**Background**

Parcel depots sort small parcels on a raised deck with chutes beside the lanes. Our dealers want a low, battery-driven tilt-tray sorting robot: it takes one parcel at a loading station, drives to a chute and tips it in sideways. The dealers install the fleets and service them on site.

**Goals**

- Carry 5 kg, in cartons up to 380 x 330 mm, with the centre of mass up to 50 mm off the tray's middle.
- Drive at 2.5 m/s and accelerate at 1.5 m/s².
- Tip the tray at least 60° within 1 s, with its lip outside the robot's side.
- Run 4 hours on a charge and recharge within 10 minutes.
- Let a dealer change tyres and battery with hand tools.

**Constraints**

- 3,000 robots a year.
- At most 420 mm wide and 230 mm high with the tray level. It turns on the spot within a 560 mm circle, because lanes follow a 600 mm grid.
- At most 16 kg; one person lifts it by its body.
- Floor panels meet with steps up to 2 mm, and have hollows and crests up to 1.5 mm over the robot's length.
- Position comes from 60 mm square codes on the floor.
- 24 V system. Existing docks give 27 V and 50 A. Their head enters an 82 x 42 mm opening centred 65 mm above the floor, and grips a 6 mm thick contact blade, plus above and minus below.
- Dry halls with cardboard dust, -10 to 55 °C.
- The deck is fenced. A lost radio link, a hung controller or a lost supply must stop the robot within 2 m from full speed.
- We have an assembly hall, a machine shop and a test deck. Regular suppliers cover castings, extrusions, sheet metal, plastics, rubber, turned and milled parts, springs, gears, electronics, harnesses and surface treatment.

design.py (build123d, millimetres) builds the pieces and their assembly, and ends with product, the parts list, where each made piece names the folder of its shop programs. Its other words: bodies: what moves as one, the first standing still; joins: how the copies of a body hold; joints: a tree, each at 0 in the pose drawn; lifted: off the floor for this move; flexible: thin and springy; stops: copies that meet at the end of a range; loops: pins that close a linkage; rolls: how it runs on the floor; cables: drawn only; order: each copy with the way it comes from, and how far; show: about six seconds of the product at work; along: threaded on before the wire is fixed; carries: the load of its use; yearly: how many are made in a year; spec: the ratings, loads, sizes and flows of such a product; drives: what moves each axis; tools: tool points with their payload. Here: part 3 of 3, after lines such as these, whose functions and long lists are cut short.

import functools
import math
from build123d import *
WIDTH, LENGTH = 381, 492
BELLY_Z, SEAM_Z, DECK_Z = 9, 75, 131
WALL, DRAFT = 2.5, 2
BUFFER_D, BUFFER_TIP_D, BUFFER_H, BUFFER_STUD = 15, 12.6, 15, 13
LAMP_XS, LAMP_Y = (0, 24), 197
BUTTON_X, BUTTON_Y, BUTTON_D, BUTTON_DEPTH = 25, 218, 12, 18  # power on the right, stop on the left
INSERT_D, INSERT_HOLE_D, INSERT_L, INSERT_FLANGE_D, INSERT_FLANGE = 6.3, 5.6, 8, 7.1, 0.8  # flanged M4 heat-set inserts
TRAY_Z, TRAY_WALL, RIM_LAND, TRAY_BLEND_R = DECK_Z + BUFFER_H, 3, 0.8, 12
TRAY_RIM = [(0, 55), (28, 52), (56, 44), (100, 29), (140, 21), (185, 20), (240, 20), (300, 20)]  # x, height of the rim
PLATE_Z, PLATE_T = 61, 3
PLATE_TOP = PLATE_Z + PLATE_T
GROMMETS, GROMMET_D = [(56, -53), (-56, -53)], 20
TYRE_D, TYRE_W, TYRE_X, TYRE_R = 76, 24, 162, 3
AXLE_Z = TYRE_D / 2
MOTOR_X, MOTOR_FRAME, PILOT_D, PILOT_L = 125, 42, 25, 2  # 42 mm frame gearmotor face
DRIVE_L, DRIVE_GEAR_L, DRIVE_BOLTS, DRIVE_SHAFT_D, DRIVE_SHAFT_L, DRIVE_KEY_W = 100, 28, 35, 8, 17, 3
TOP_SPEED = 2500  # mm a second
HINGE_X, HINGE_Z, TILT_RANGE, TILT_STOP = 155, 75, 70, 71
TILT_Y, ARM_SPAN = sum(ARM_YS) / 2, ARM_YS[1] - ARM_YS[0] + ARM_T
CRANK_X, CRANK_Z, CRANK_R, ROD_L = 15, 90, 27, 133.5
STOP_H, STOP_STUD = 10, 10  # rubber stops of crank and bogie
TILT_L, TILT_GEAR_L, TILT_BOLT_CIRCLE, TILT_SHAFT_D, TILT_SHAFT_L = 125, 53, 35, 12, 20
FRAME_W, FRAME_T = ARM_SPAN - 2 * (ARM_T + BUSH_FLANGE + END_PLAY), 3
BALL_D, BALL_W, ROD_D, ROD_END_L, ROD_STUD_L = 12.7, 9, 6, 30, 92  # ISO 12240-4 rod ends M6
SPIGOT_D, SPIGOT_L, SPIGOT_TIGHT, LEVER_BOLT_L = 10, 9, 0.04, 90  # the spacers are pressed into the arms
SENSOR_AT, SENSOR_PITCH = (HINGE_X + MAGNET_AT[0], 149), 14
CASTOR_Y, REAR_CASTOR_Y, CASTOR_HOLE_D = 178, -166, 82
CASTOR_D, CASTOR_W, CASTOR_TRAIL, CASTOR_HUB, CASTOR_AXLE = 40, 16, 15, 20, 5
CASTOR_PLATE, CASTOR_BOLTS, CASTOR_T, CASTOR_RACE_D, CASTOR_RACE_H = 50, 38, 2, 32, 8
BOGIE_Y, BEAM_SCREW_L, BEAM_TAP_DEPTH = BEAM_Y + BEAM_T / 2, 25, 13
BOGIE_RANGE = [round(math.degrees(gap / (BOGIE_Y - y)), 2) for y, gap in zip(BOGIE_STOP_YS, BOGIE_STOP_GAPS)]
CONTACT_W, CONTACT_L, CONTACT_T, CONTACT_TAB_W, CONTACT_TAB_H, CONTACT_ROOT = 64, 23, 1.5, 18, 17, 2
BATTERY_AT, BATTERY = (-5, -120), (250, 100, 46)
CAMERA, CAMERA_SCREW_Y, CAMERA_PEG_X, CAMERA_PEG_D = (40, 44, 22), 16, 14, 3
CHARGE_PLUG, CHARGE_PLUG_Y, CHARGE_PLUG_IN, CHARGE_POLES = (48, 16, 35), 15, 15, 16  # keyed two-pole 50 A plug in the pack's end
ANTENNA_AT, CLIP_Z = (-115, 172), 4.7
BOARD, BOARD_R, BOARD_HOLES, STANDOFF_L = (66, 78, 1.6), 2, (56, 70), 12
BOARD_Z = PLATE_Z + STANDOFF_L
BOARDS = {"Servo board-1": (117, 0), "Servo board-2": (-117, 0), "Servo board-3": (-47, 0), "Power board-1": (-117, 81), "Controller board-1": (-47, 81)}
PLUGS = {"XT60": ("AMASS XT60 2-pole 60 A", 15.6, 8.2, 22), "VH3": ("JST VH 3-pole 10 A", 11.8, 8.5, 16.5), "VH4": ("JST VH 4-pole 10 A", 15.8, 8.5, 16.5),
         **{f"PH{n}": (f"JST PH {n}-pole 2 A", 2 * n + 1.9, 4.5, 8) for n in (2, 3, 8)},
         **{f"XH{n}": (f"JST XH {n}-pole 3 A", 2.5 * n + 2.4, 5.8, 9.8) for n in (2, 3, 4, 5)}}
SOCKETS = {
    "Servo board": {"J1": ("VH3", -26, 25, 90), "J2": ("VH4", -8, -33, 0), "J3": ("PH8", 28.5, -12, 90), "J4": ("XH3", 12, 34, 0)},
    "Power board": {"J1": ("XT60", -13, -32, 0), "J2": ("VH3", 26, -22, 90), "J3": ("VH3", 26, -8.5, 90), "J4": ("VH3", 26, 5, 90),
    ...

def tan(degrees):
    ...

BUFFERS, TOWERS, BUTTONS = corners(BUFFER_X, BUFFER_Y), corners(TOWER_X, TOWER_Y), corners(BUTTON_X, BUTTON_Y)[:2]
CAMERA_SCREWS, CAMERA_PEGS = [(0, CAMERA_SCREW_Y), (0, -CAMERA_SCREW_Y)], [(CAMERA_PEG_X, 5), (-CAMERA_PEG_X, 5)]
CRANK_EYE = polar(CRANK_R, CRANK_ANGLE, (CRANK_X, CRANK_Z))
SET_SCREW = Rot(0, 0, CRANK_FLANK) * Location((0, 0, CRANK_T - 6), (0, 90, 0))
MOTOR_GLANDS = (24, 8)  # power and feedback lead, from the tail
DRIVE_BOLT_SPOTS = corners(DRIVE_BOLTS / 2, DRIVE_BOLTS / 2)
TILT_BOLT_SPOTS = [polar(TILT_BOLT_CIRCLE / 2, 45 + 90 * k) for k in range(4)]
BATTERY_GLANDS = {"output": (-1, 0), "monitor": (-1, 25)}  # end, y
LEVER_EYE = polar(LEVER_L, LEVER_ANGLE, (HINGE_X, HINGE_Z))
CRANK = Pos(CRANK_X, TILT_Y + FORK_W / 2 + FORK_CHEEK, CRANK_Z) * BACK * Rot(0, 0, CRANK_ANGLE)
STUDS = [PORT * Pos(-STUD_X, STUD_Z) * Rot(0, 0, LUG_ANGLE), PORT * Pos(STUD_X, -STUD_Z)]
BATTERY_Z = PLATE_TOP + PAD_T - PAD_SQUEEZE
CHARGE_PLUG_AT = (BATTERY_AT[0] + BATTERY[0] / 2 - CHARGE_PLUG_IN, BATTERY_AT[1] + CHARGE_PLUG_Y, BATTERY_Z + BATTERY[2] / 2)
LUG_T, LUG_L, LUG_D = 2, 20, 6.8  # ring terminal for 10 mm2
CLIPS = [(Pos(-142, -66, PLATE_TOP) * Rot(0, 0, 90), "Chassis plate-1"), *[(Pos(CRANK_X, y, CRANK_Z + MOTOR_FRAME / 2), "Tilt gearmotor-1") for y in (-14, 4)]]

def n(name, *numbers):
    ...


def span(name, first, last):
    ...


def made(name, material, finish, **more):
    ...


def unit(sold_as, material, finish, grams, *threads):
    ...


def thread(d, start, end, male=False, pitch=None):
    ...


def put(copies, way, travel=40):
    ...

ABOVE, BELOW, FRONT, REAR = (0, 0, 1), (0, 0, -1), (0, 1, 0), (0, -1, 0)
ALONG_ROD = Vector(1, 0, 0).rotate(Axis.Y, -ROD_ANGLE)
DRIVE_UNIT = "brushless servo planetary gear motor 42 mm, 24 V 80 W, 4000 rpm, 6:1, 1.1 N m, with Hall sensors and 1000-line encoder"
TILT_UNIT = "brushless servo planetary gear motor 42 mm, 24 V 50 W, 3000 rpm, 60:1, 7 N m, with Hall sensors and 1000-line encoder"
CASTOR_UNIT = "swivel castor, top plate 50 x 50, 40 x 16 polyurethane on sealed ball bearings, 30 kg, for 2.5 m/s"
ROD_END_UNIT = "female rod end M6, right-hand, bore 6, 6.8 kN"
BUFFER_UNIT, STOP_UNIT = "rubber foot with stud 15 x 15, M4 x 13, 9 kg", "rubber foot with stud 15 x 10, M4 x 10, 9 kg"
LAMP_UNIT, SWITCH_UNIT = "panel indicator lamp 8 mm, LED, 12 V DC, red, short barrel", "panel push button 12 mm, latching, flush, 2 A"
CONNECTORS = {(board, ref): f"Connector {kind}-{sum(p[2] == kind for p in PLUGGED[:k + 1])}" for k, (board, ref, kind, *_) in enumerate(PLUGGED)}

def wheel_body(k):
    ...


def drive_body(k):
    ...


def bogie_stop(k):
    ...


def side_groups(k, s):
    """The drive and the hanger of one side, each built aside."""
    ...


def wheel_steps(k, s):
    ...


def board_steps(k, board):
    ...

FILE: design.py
def socket(board, ref, z):
    """The top of a plug, and the point at height z above it."""
    kind, x, y, _ = SOCKETS[board[:-2]][ref]
    x, y = BOARDS[board][0] + x, BOARDS[board][1] + y
    return [(x, y, BOARD_Z + BOARD[2] + PLUGS[kind][3]), (x, y, z)]


def cable(d, colour, start, via, end, leaves="chassis"):
    """A cable along straight runs from the body that it leaves to the chassis; its corners are bent at 3.3 diameters."""
    points = [Vector(p) for p in (*start, *via, *end[::-1])]
    ways = [(b - a).normalized() for a, b in zip(points, points[1:])]
    stops = [(leaves, points[0], ways[0])]
    for corner, a, b in zip(points[1:], ways, ways[1:]):
        cut = 3.3 * d * tan(a.get_angle(b) / 2)
        body = leaves if corner.Z < PLATE_Z else "chassis"
        stops += [(body, corner - a * cut, a), (body, corner + b * cut, b)]
    return {"d": d, "finish": f"{colour} rubber", "through": [[body, list(p), list(way)] for body, p, way in (*stops, ("chassis", points[-1], ways[-1]))]}


def clipped(k):
    """The straight run through a cable clip."""
    return [tuple((CLIPS[k][0] * Pos(x, 0, CLIP_Z)).position) for x in (-15, 15)]


def wheel_cables(board, s):
    """Phases and feedback of one wheel's motor, under the plate and up through its grommet, in which they slide as the bogie rocks."""
    (power_x, signal_x), (hole_x, hole_y), gland_y = (s * (MOTOR_X - DRIVE_L + z) for z in MOTOR_GLANDS), GROMMETS[s < 0], -MOTOR_FRAME / 2 - 5
    power, signal = (hole_x + s * 3.5, hole_y + 2), (hole_x - s * 3.5, hole_y - 2.5)
    return [cable(4.5, "orange", [(power_x, gland_y, AXLE_Z), (power_x, gland_y - 5, AXLE_Z)], [(*power, AXLE_Z), (*power, 108)], socket(board, "J2", 108), "bogie"),
            cable(3.5, "green", [(signal_x, gland_y, AXLE_Z), (signal_x, gland_y - 7, AXLE_Z)], [(*signal, AXLE_Z), (*signal, 116)], socket(board, "J3", 116), "bogie")]


def battery_gland(name, reach):
    s, y = BATTERY_GLANDS[name]
    return [(BATTERY_AT[0] + s * (BATTERY[0] / 2 + 4 + far), BATTERY_AT[1] + y, BATTERY_Z + BATTERY[2] / 2) for far in (0, reach)]


def lug_lead(k, reach):
    return [tuple((STUDS[k] * Pos(LUG_L + far, 0, -CONTACT_T - LUG_D / 2 - 0.2)).position) for far in (0, reach)]


def charge_lead(s):
    """From a pole of the charge plug round the end of the pack, outside the chassis screw."""
    x, y, z = CHARGE_PLUG_AT[0] + CHARGE_PLUG[0], CHARGE_PLUG_AT[1], CHARGE_PLUG_AT[2] + s * CHARGE_POLES / 2
    return [(x, y, z), (x + 21, y, z), (x + 21, -143, z), (102, -206, z)]


def tilt_gland(k, reach):
    return [(CRANK_X - MOTOR_FRAME / 2 - 5 - far, TILT_Y - FRAME_W / 2 - TILT_L + MOTOR_GLANDS[k], CRANK_Z) for far in (0, reach)]


POWER, CONTROL, (RIGHT, LEFT, TILT) = "Power board-1", "Controller board-1", n("Servo board", 1, 2, 3)

product = {
    "name": "Tilt-tray parcel sorting robot",
    "yearly": 3000,
    "pieces": {
        **made("Lower shell", "PC-ABS", "black plastic"), **made("Upper shell", "PC-ABS", "black plastic"), **made("Tray", "ABS", "#f2ae12 plastic"),
        **made("Charging port", "PA6-GF30 V0", "black plastic"), **made("Contact strip", "copper", "nickel"), **made("Camera window", "PC", "clear"),
        **made("Chassis plate", "structural steel S355", "zinc steel"),
        **made("Drive bracket", "aluminium 6061-T6", "aluminium"), **made("Wheel shaft", "steel C45", "blackened steel"),
        **made("Bearing spacer", "stainless steel 303", "stainless steel"), **made("Wheel hub", "aluminium 6061-T6", "black anodised"),
        **made("Tyre", "TPU", "#b4b6b8 plastic"), **made("Hub cap", "aluminium 6061-T6", "aluminium"),
        **made("Tilt frame", "structural steel S355", "zinc steel"), **made("Tilt arm", "aluminium 6061-T6", "black anodised"),
        **made("Tray carrier", "aluminium 6061-T6", "black anodised"), **made("Tray sleeve", "brass C360", "brass"),
        **made("Crank", "steel C45", "blackened steel"), **made("Hinge pin", "stainless steel 303", "stainless steel"),
        **made("Lever spacer", "stainless steel 303", "stainless steel"), **made("Crank trunnion", "steel C45", "blackened steel"),
        **made("Bogie beam", "aluminium 6061-T6", "aluminium"), **made("Bogie arm", "aluminium 6061-T6", "aluminium"), **made("Bogie hanger", "structural steel S355", "zinc steel"),
        **made("Battery strap", "steel DC01", "zinc steel"), **made("Battery pad", "foam", "black rubber"), **made("Camera gasket", "foam", "black rubber"),
        **made("Servo board", "FR4", "green"), **made("Power board", "FR4", "green"), **made("Controller board", "FR4", "green"),

        "Drive gearmotor": unit(DRIVE_UNIT, "steel", "dark grey paint", 730, *[thread(4, (*p, 0), (*p, -8)) for p in DRIVE_BOLT_SPOTS]),
        "Drive gearmotor shaft": unit(DRIVE_UNIT, "steel", "bright steel", 12),
        "Tilt gearmotor": unit(TILT_UNIT, "steel", "dark grey paint", 920, *[thread(4, (*p, 0), (*p, -8)) for p in TILT_BOLT_SPOTS]),
        "Tilt gearmotor shaft": unit(TILT_UNIT, "steel", "bright steel", 30),
        "Battery": unit("lithium titanate battery pack 24 V 5 Ah (10 cells), with monitor, protection, thermistor, 80 A charge fuse, charge switch and 50 A charge socket", "ABS", "#2a5ca8 plastic", 2400),
        "Floor camera": unit("global-shutter 2D code reader camera with LED ring, 5 V 1.5 W, UART", "aluminium", "dark grey paint", 60, *[thread(3, (*p, 0), (*p, -7)) for p in CAMERA_SCREWS]),
        "Home sensor": unit("Hall switch, flange mount, 5 V, open collector", "PA6", "black plastic", 6),
        "Antenna": unit("self-adhesive 2.4 GHz antenna with U.FL lead", "PET", "black plastic", 2),
        "Status lamp": unit(LAMP_UNIT, "PC", "red plastic", 3, thread(8, (0, 0, 0), (0, 0, -14), True, 0.75)),
        "Lamp nut": unit("panel nut M8 x 0.75", "brass", "nickel", 0.6, thread(8, (0, 0, 0), (0, 0, 2), pitch=0.75)),
        "Power switch": unit(SWITCH_UNIT, "stainless steel 304", "stainless steel", 6, thread(BUTTON_D, (0, 0, 0), (0, 0, -BUTTON_DEPTH), True, 0.75)),
        "Stop button": unit(f"{SWITCH_UNIT}, normally closed, red", "stainless steel 304", "#8c1a20 paint", 6, thread(BUTTON_D, (0, 0, 0), (0, 0, -BUTTON_DEPTH), True, 0.75)),
        "Switch nut": unit("panel nut M12 x 0.75", "brass", "nickel", 1.1, thread(BUTTON_D, (0, 0, 0), (0, 0, 3), pitch=0.75)),
        "Ring terminal": unit("bare ring terminal 10 mm2, M5", "copper, tinned", "tin", 3.6),
        "Charge plug": unit("SB50 keyed two-pole battery plug, 50 A, crimp contacts 10 mm2", "PC", "grey plastic", 35),
        **{f"Connector {kind}": unit(f"{name} board socket with keyed plug", "PA6", "yellow plastic" if kind == "XT60" else "white plastic", round(length * width * height / 600, 1))
           for kind, (name, length, width, height) in PLUGS.items()},
        "Cable clip": unit("self-adhesive nylon cable clip, base 16 x 16, for cables to 6.5", "PA6", "white plastic", 0.6),
        "Grommet": {**unit("nylon snap bushing for a 20 mm hole, 3 mm panel", "PA6", "black plastic", 0.8), "flexible": True},
        "Castor plate": unit(CASTOR_UNIT, "zinc steel", "zinc steel", 58), "Castor fork": unit(CASTOR_UNIT, "zinc steel", "zinc steel", 62),
        "Castor wheel": unit(CASTOR_UNIT, "polyurethane", "grey plastic", 25),
        "Rod end": unit(ROD_END_UNIT, "zinc steel", "zinc steel", 19.6, thread(ROD_D, (0, 0, -ROD_END_L), (0, 0, 12 - ROD_END_L))),
        "Rod end ball": unit(ROD_END_UNIT, "bearing steel", "chrome", 5.4),
        "Rest buffer": unit(BUFFER_UNIT, "rubber", "black rubber", 2.4),
        "Buffer stud": unit(BUFFER_UNIT, "zinc steel", "zinc steel", 2.6, thread(4, (0, 0, 0), (0, 0, BUFFER_STUD), True)),
        **{f"{name} stop": unit(STOP_UNIT, "rubber", "black rubber", 1.5) for name in ("Crank", "Bogie")},
        **{f"{name} stop stud, thread lock": unit(STOP_UNIT, "zinc steel", "zinc steel", 2.4, thread(4, (0, 0, 0), (0, 0, STOP_STUD), True)) for name in ("Crank", "Bogie")},
        "Pivot pin": unit("hardened dowel pin 6 m6 x 20, steel, ISO 8734", "hardened steel", "bright steel", 4.4),
        "Pivot bush": unit("flanged plain bush 6 x 8 x 4, flange 12, plastic", "filled pa6 with solid lubricant", "dark grey plastic", 0.22),
        "Hinge bush": unit("flanged plain bush 8 x 10 x 10, flange 15, plastic", "filled pa6 with solid lubricant", "dark grey plastic", 0.55),
        "Circlip": {**unit("bore circlip DIN 472 28 x 1.2, groove 29.4 x 1.3", "spring steel", "blackened steel", 1.8), "flexible": True},
        "Wheel key": unit("parallel key DIN6885 A 4 x 4 x 10, steel C45", "steel C45", "bright steel", 1.2),
        "Insert": unit(f"flanged brass heat-set insert M4 x {INSERT_L}, knurl {INSERT_D} for a hole of {INSERT_HOLE_D}", "brass", "brass", 1.1, thread(4, (0, 0, 0), (0, 0, -INSERT_L))),
        "Lever bolt": unit("hex flange bolt M6 x 90, class 8.8, zinc plated, DIN 6921", "steel, class 8.8", "zinc steel", 24, thread(6, (0, 0, 18 - LEVER_BOLT_L), (0, 0, -LEVER_BOLT_L), True)),
        "Lever nut": unit("serrated flange nut M6, class 8, zinc plated, DIN 6923", "steel, class 8", "zinc steel", 3.8, thread(6, (0, 0, 0), (0, 0, 6))),
        "Crank pin, thread lock": unit("shoulder screw 6 x 20, M5, ISO 7379, 12.9", "alloy steel 12.9", "blackened steel", 8.2, thread(5, (0, 0, 0), (0, 0, -9.5), True)),
        **{name: {"bought": size, "finish": "zinc steel"} for name, size in {
            "Tray screw, nylon patch lock": "ISO10642 M5x16", "Shell screw, nylon patch lock": "ISO7380 M4x10", "Hub screw, thread lock": "ISO7380 M4x10"}.items()},

        **{name: {"bought": size} for name, size in {
            "Bearing inner ring": "BEARING 6001", "Bearing outer ring": "BEARING 6001", "Dowel": "ISO2338 4x8", "E-clip": "DIN6799 6", "Home magnet": "MAGNET 6x3",
            "Crank bearing inner ring": "BEARING 6800", "Crank bearing outer ring": "BEARING 6800", "Castor stud": "STUD M4x12",
            "Standoff": "STANDOFF M3x12", "Clinch nut M3": "CLINCH M3", "Clinch nut M4": "CLINCH M4", "Clinch nut M5": "CLINCH M5",
            "Push rod": "ROD M6x92", "Jam nut": "ISO4035 M6", "Buffer nut": "ISO10511 M4", "Rear castor nut": "ISO10511 M4", "Terminal nut": "ISO7040 M5",
            "Board screw": "ISO7380 M3x8", "Sensor screw": "ISO7380 M3x8", "Gearbox screw, thread lock": "ISO7380 M4x10", "Trunnion screw, thread lock": "ISO7380 M4x8", "Strap screw, thread lock": "ISO7380 M4x8",
            "Chassis screw, nylon patch lock": "ISO7380 M4x10", "Port screw": "ISO7380 M4x10", "Front castor screw, thread lock": "ISO7380 M4x10",
            "Frame screw, thread lock": "ISO7380 M5x10", "Beam screw, thread lock": "ISO7380 M5x25", "Hanger screw, thread lock": "ISO7380 M5x8", "Terminal screw": "ISO7380 M5x12",
            "Drive screw, thread lock": "ISO4762 M4x30", "Carrier screw, nylon patch lock": "ISO10642 M5x12", "Crank set screw, thread lock": "ISO4026 M5x6"}.items()},
    },
    "bodies": {
        "chassis": ["Chassis plate-1"],
        "right wheel": wheel_body(1), "left wheel": wheel_body(2),
        "tray": ["Tray-1", *span("Tray sleeve", 1, 4), "Tray carrier-1", *span("Carrier screw, nylon patch lock", 1, 4), *n("Tilt arm", 1, 2),
                 *n("Hinge bush", 1, 2), *n("Lever spacer", 1, 2), "Lever bolt-1", "Lever nut-1", "Rod end ball-2", "Home magnet-1", *span("Tray screw, nylon patch lock", 1, 4)],
        "crank": ["Crank-1", "Tilt gearmotor shaft-1", "Crank set screw, thread lock-1", "Crank pin, thread lock-1", "Crank bearing outer ring-1", "Rod end ball-1"],
        "push rod": ["Push rod-1", *n("Rod end", 1, 2), *n("Jam nut", 1, 2)],
        "bogie": ["Bogie beam-1", *n("Bogie arm", 1, 2), *n("Pivot pin", 1, 2), *span("Beam screw, thread lock", 1, 8), *span("Dowel", 1, 4), *drive_body(1), *drive_body(2),
                  *[copy for k in range(1, 5) for copy in bogie_stop(k)], "Castor plate-1", *span("Front castor screw, thread lock", 1, 4)],
        "front fork": ["Castor fork-1"], "front castor wheel": ["Castor wheel-1"], "rear fork": ["Castor fork-2"], "rear castor wheel": ["Castor wheel-2"],
    },
    "joins": [
        # standoffs, studs and nuts are clinched: the sheet flows into their grooves
        *[[copy, "Chassis plate-1", "press"] for copy in span("Standoff", 1, 20) + span("Clinch nut M3", 1, 2) + span("Clinch nut M4", 1, 6) + span("Clinch nut M5", 1, 6) + span("Castor stud", 1, 4)],
        *[[copy, f"Bogie hanger-{k}", "press"] for k in (1, 2) for copy in n("Clinch nut M5", 2 * k + 5, 2 * k + 6) + n("Dowel", 2 * k + 3, 2 * k + 4) + n("Pivot bush", k)],
        *[[copy, "Lower shell-1", "press"] for copy in span("Insert", 1, 12)],  # knurled, and melted in with a hot tip
        *[[copy, "Tray-1", "press"] for copy in span("Tray sleeve", 1, 4)],
        ["Crank bearing outer ring-1", "Crank-1", "press"], *[[copy, "Bogie beam-1", "press"] for copy in n("Pivot pin", 1, 2)], ["Charge plug-1", "Battery-1", "press"],
        *[[f"Dowel-{k + 1}", f"Drive bracket-{k // 2 + 1}", "press"] for k in range(4)],
        *[join for k in (1, 2) for join in (
            [f"Tyre-{k}", f"Wheel hub-{k}", "overmould"], [f"Hinge bush-{k}", f"Tilt arm-{k}", "press"], [f"Grommet-{k}", "Chassis plate-1", "snap"],
            [f"Lever spacer-{k}", f"Tilt arm-{k}", "press"], ["Charging port-1", f"Contact strip-{k}", "overmould"],
            [f"Battery pad-{k}", "Chassis plate-1", "glue"], [f"Battery pad-{k + 2}", f"Battery strap-{k}", "glue"])],
        *[[copy, board, "solder"] for (board, _), copy in CONNECTORS.items()],  # only the socket is soldered, and its plug pulls out
        *[[f"Cable clip-{k}", copy, "glue"] for k, (_, copy) in enumerate(CLIPS, 1)],
        ["Home magnet-1", "Tilt arm-2", "glue"], ["Camera window-1", "Lower shell-1", "glue"], ["Camera gasket-1", "Lower shell-1", "glue"], ["Antenna-1", "Upper shell-1", "glue"],
    ],
    "joints": [
        {"name": "tray tilt", "type": "hinge", "on": "chassis", "moves": "tray", "at": [HINGE_X, TILT_Y, HINGE_Z], "axis": [0, 1, 0], "range": [0, TILT_STOP]},
        # the crank swings 146 degrees in work and 156 between its stops, and its rod ends are ball joints; the loop gives both hinges their range
        {"name": "crank", "type": "hinge", "on": "chassis", "moves": "crank", "at": [CRANK_X, TILT_Y - FRAME_W / 2, CRANK_Z], "axis": [0, -1, 0]},
        {"name": "crank pin", "type": "hinge", "on": "crank", "moves": "push rod", "at": [CRANK_EYE[0], TILT_Y, CRANK_EYE[1]], "axis": [0, 1, 0]},
        # the floor sets the bogie's angle: it follows a hollow of 3 mm, a crest of 2 and a step of 5.7 under a castor
        {"name": "bogie", "type": "hinge", "on": "chassis", "moves": "bogie", "at": [0, BOGIE_Y, AXLE_Z], "axis": [-1, 0, 0], "range": BOGIE_RANGE, "lifted": True},
        *[{"name": name, "type": "hinge", "on": "bogie", "moves": name, "at": [s * (TYRE_X + TYRE_W / 2), 0, AXLE_Z], "axis": [-1, 0, 0]} for name, s in (("right wheel", 1), ("left wheel", -1))],
        *[joint for end, on, y in (("front", "bogie", CASTOR_Y), ("rear", "chassis", REAR_CASTOR_Y)) for joint in (
            {"name": f"{end} castor swivel", "type": "hinge", "on": on, "moves": f"{end} fork", "at": [0, y, PLATE_Z - CASTOR_RACE_H], "axis": [0, 0, 1]},
            {"name": f"{end} castor wheel", "type": "hinge", "on": f"{end} fork", "moves": f"{end} castor wheel", "at": [0, y - CASTOR_TRAIL, CASTOR_D / 2], "axis": [-1, 0, 0]})],
    ],
    "loops": [{"between": ["push rod", "tray"], "at": [LEVER_EYE[0], TILT_Y, LEVER_EYE[1]], "axis": [0, 1, 0]}],
    "stops": [{"joint": "tray tilt", "at": 0, "between": ["Tray-1", "Rest buffer-2"]}, {"joint": "tray tilt", "at": TILT_STOP, "between": ["Crank-1", "Crank stop-1"]},
              *[{"joint": "bogie", "at": end, "between": [copy, "Chassis plate-1"]} for end, copy in zip(BOGIE_RANGE, n("Bogie stop", 1, 3))]],
    "rolls": {"along": [0, 1, 0], "wheels": [["right wheel", "Tyre-1"], ["left wheel", "Tyre-2"], ["front castor wheel", "Castor wheel-1"], ["rear castor wheel", "Castor wheel-2"]]},
    "drives": [
        # a wheel takes 4 A at its rated torque; the peak is the gearmotor's own: the board's 9.6 A give 2.6 N m, and at a friction of 0.7 the tyre slips at 1.1 empty and 1.5 loaded
        *[{"joint": joint, "by": [f"Drive gearmotor-{k}", f"Drive gearmotor shaft-{k}"], "rated": 1.1, "peak": 3, "speed": round(math.degrees(TOP_SPEED / AXLE_Z)), "brake": False}
          for k, joint in ((1, "right wheel"), (2, "left wheel"))],
        # the gearmotor turns the crank with 7 N m; the linkage gives 4.2 : 1 with the tray level and 1.6 : 1 at least; it is listed at the tray's hinge
        {"joint": "tray tilt", "by": ["Tilt gearmotor-1", "Tilt gearmotor shaft-1"], "rated": 10, "peak": 20, "speed": 140, "brake": False},
    ],
    "tools": [{"on": "Tray-1", "at": [0, 0, TRAY_Z + TRAY_WALL], "payload_kg": 5}],
    "carries": [{"on": ["Tray-1"], "newtons": 49}],
    # Rails
    #   charge   27 V 50 A   dock > contact strips > two 10 mm2 leads > charge plug > the pack's fuse and charge switch, open until it is docked
    #   battery  24 V 30 A   pack > 3.3 mm2 leads > power board J1 > 30 A fuse
    #   drive    24 V 29 A   fuse > stop FETs > a 10 A fuse each > J2, J3, J4 > 1.3 mm2 leads > J1 of the left, tilt and right servo board, 9.6 A peak each;
    #                        each makes its own 12, 5 and 3.3 V
    #   logic    12 V 1 A    fuse > main FET, which the power switch (J6) turns on > 1.5 A fuse > converter > J5 > controller J1, which makes 5 V 1 A and 3.3 V 1 A
    # Loads
    #   each gearmotor: phases on J2, Hall sensors and encoder on J3 of its servo board; J4 brings CAN from controller J2, J3 or J4
    #   controller: floor camera J5, home sensor J6, lamps J7 and J8, battery monitor (CAN) J9, antenna on the radio module
    # Stop
    #   the stop button (power board J7, normally closed), the power switch, a lost supply or 22 ms without the controller's pulse each open the stop FETs and
    #   drop the release line (pin 3 of J2, J3, J4); each servo board then shorts its motor's phases, without supply or firmware, which brakes wheels and tray
    #   the deck is fenced: its gates and emergency stops withdraw a radio heartbeat, and the controller then ends its pulse; the robot's own button serves for handling it
    # A lead of several cores is one cable here
    "cables": [
        *wheel_cables(RIGHT, 1), *wheel_cables(LEFT, -1),
        cable(4, "orange", tilt_gland(0, 13.5), [(-24.5, -34.5, 117)], socket(TILT, "J2", 117)),
        cable(3.5, "green", tilt_gland(1, 13), [(-24, -50.5, 115)], socket(TILT, "J3", 115)),
        cable(6, "red", lug_lead(0, 22), [], charge_lead(1)),
        cable(6, "black", lug_lead(1, 29), [], charge_lead(-1)),
        cable(6, "red", battery_gland("output", 22), [(-155, -96, 78), *clipped(0), (-150, -10, 118)], socket(POWER, "J1", 118)),
        cable(3, "grey", battery_gland("monitor", 12), [(-146, -72, 92), (-133, -40, 97), (-128, -5, 100), (-100, 45, 101), (-84, 52, 101)], socket(CONTROL, "J9", 101)),
        cable(5, "red", socket(POWER, "J2", 108), [(-100, 33, 108)], socket(LEFT, "J1", 108)),
        cable(5, "red", socket(POWER, "J3", 114), [], socket(TILT, "J1", 114)),
        cable(5, "red", socket(POWER, "J4", 119), [(-30, 8, 117), *clipped(1)], socket(RIGHT, "J1", 117)),
        cable(4, "grey", socket(POWER, "J5", 100), [(-89, 110, 100)], socket(CONTROL, "J1", 100)),
        cable(3.5, "violet", socket(CONTROL, "J4", 112), [*clipped(2), (70, 36, 114)], socket(RIGHT, "J4", 110)),
        cable(3.5, "violet", socket(CONTROL, "J3", 97), [], socket(LEFT, "J4", 97)),
        cable(3.5, "violet", socket(CONTROL, "J2", 97), [], socket(TILT, "J4", 97)),
        cable(3.5, "grey", [(0, -CAMERA[1] / 2 - 4, 46), (0, -66, 46)], [(-40, -74, 46), (-57, -57.5, 46), (-57, -57.5, 92), (-82, -57.5, 92), (-82, 36, 97)], socket(CONTROL, "J5", 97)),
        cable(2.5, "grey", [(SENSOR_AT[0], SENSOR_AT[1] - 5, PLATE_TOP + 16), (SENSOR_AT[0], 160, PLATE_TOP + 16)], [(62, 160, 104), (-36, 160, 104)], socket(CONTROL, "J6", 104)),
        # the leads of buttons, lamps and antenna have slack, so that the upper shell lifts off before they are unplugged
        *[cable(2.5, "grey", [(x, y, DECK_Z - BUTTON_DEPTH - 4), (x, y, 98)], via, socket(POWER, ref, 106))
          for (x, y), ref, via in zip(BUTTONS, ("J6", "J7"), ([(-2, 207, 103), (-60, 204, 115), (-105, 190, 115), (-140, 130, 115)], [(-55, 212, 103), (-88.5, 200, 106)]))],
        *[cable(1.4, colour, [(x + side, LAMP_Y, DECK_Z - 18), (x + side, LAMP_Y, 100 - side)], [(x + side - 120, 185, 100 - side), (x + side - 120, 140, 100 - side)],
                [(px + side, py, pz) for px, py, pz in socket(CONTROL, ref, 100 - side)])
          for x, ref in zip(LAMP_XS, ("J8", "J7")) for colour, side in (("red", -1.5), ("black", 1.5))],
        cable(1.1, "black", [(ANTENNA_AT[0] - 16, ANTENNA_AT[1], DECK_Z - WALL - 3), (ANTENNA_AT[0] - 16, ANTENNA_AT[1], 110)], [(-55, 170, 110), (-135, 130, 110)], [(-42, 98, BOARD_Z + BOARD[2] + 3), (-42, 98, 110)]),
    ],
    # tyres and port are moulded on their hubs and strips, ring terminals and charge plug come crimped on the port's leads, and the boards' plugs go in before the shells close
    "order": [
        {"put": ["Chassis plate-1"]},
        put(span("Standoff", 1, 20) + span("Clinch nut M3", 1, 2) + span("Clinch nut M4", 1, 4) + span("Clinch nut M5", 1, 6), BELOW),
        put(span("Castor stud", 1, 4), ABOVE), put(n("Clinch nut M4", 5, 6), FRONT), put(n("Grommet", 1, 2), ABOVE),
        *side_groups(1, 1), *side_groups(2, -1),
        {"group": "bogie", "steps": [
            {"put": ["Bogie beam-1"]}, put("Pivot pin-1", (1, 0, 0)), put("Pivot pin-2", (-1, 0, 0)),
            put(n("Bogie arm", 1, 2), FRONT), put(span("Beam screw, thread lock", 5, 8), REAR), put(bogie_stop(1), ABOVE), put(bogie_stop(2), ABOVE),
            put(["Castor plate-1", "Castor fork-1", "Castor wheel-1"], BELOW, 60), put(span("Front castor screw, thread lock", 1, 4), BELOW, 80),
            put("@drive 1", REAR), put("@drive 2", REAR), put(span("Beam screw, thread lock", 1, 4), FRONT), put("@hanger 1", (1, 0, 0), 110), put("@hanger 2", (-1, 0, 0), 110)]},
        put("@bogie", BELOW), put(span("Hanger screw, thread lock", 1, 4), ABOVE),
        put(["Castor plate-2", "Castor fork-2", "Castor wheel-2"], BELOW), put(span("Rear castor nut", 1, 4), BELOW, 70),
        put("Floor camera-1", BELOW, 60), put("Home sensor-1", ABOVE), put(span("Sensor screw", 1, 4), ABOVE),
        *[step for k, board in enumerate(BOARDS) for step in board_steps(k, board)],
        {"group": "push rod", "steps": [
            {"put": ["Push rod-1"]}, put("Jam nut-1", -ALONG_ROD), put("Jam nut-2", ALONG_ROD),
            put(["Rod end-1", "Rod end ball-1"], -ALONG_ROD), put(["Rod end-2", "Rod end ball-2"], ALONG_ROD)]},
        {"group": "rear arm", "steps": [{"put": ["Tilt arm-1"]}, put(["Hinge bush-1", "Lever spacer-1"], FRONT)]},
        {"group": "front arm", "steps": [{"put": ["Tilt arm-2"]}, put(["Hinge bush-2", "Lever spacer-2"], REAR), put("Home magnet-1", FRONT)]},
        {"group": "crank", "steps": [{"put": ["Crank-1"]}, put(["Crank bearing outer ring-1", "Crank bearing inner ring-1"], FRONT)]},
        {"group": "tilt unit", "steps": [
            {"put": ["Tilt frame-1"]}, *[put(n("Crank stop", k) + n("Crank stop stud, thread lock", k), ABOVE, 70) for k in (1, 2)],
            put(["Tilt gearmotor-1", "Tilt gearmotor shaft-1"], REAR), put(span("Gearbox screw, thread lock", 1, 4), FRONT, 70),
            {"put": ["@crank"], "path": [[0, 11.2, 0], [0, 0, 60]]}, put("Crank trunnion-1", FRONT), put(n("Trunnion screw, thread lock", 1, 2), FRONT),
            put("Crank set screw, thread lock-1", Plane(CRANK * SET_SCREW).z_dir),
            {"put": ["@push rod"], "path": [list(ALONG_ROD * 20), [0, 0, 110]]}, put("Crank pin, thread lock-1", FRONT, 50),
            put("Hinge pin-1", FRONT, 100), put("@rear arm", REAR, 15), put("@front arm", FRONT), put(n("E-clip", 1, 2), ABOVE),
            put("Lever bolt-1", REAR, 100), put("Lever nut-1", FRONT)]},
        put("@tilt unit", ABOVE, 100), put(span("Frame screw, thread lock", 1, 6), ABOVE, 90),
        {"group": "port", "steps": [
            {"put": ["Charging port-1"]}, put(n("Contact strip", 1, 2), REAR, 50), put(n("Terminal screw", 1, 2), REAR, 70),
            put(n("Ring terminal", 1, 2), FRONT), put(n("Terminal nut", 1, 2), FRONT)]},
        put("@port", REAR), put(n("Port screw", 1, 2), REAR, 60),
        {"group": "lower shell", "steps": [{"put": ["Lower shell-1"]}, put(span("Insert", 1, 12), ABOVE), put("Camera window-1", BELOW), put("Camera gasket-1", ABOVE, 60)]},
        put("@lower shell", BELOW, 90), put(span("Chassis screw, nylon patch lock", 1, 4), ABOVE, 80),
        put(n("Battery pad", 1, 2), ABOVE), put("Battery-1", ABOVE, 80),
        *[step for k in (1, 2) for step in ({"group": f"strap {k}", "steps": [{"put": n("Battery strap", k)}, put(n("Battery pad", k + 2), BELOW, 60)]}, put(f"@strap {k}", ABOVE, 80))],
        put(span("Strap screw, thread lock", 1, 4), ABOVE, 80), {"put": ["Charge plug-1"], "path": [[CHARGE_PLUG_IN + 2, 0, 0], [0, 0, 60]]}, put(span("Cable clip", 1, 3), ABOVE),
        *wheel_steps(1, 1), *wheel_steps(2, -1),
        {"group": "upper shell", "steps": [
            {"put": ["Upper shell-1"]}, *[put(n("Rest buffer", k) + n("Buffer stud", k), ABOVE) for k in range(1, 5)], put(span("Buffer nut", 1, 4), BELOW, 60),
            put([*n("Status lamp", 1, 2), "Power switch-1", "Stop button-1"], ABOVE), put(n("Lamp nut", 1, 2) + n("Switch nut", 1, 2), BELOW, 60), put("Antenna-1", BELOW, 60)]},
        put("@upper shell", ABOVE, 80), put(span("Shell screw, nylon patch lock", 1, 8), ABOVE, 70),
        put("Tray carrier-1", ABOVE), put(span("Carrier screw, nylon patch lock", 1, 4), ABOVE),
        {"group": "tray", "steps": [{"put": ["Tray-1"]}, put(span("Tray sleeve", 1, 4), ABOVE)]},
        put("@tray", ABOVE), put(span("Tray screw, nylon patch lock", 1, 4), ABOVE, 70),
    ],
    "show": [
        {"move": {"roll": 600}, "seconds": 1.6}, {"move": {"tray tilt": TILT_RANGE}, "seconds": 1}, {"light": True, "seconds": 0.6},
        {"move": {"tray tilt": 0}, "seconds": 1}, {"move": {"roll": 1200}, "seconds": 1.6},
    ],
    "spec": {"size": [WIDTH, None, TRAY_Z + TRAY_RIM[0][1]], "grams": 12000, "volts": 24, "watts": 28, "run_hours": 4, "celsius": [-10, 55], "ambient": 55},
}
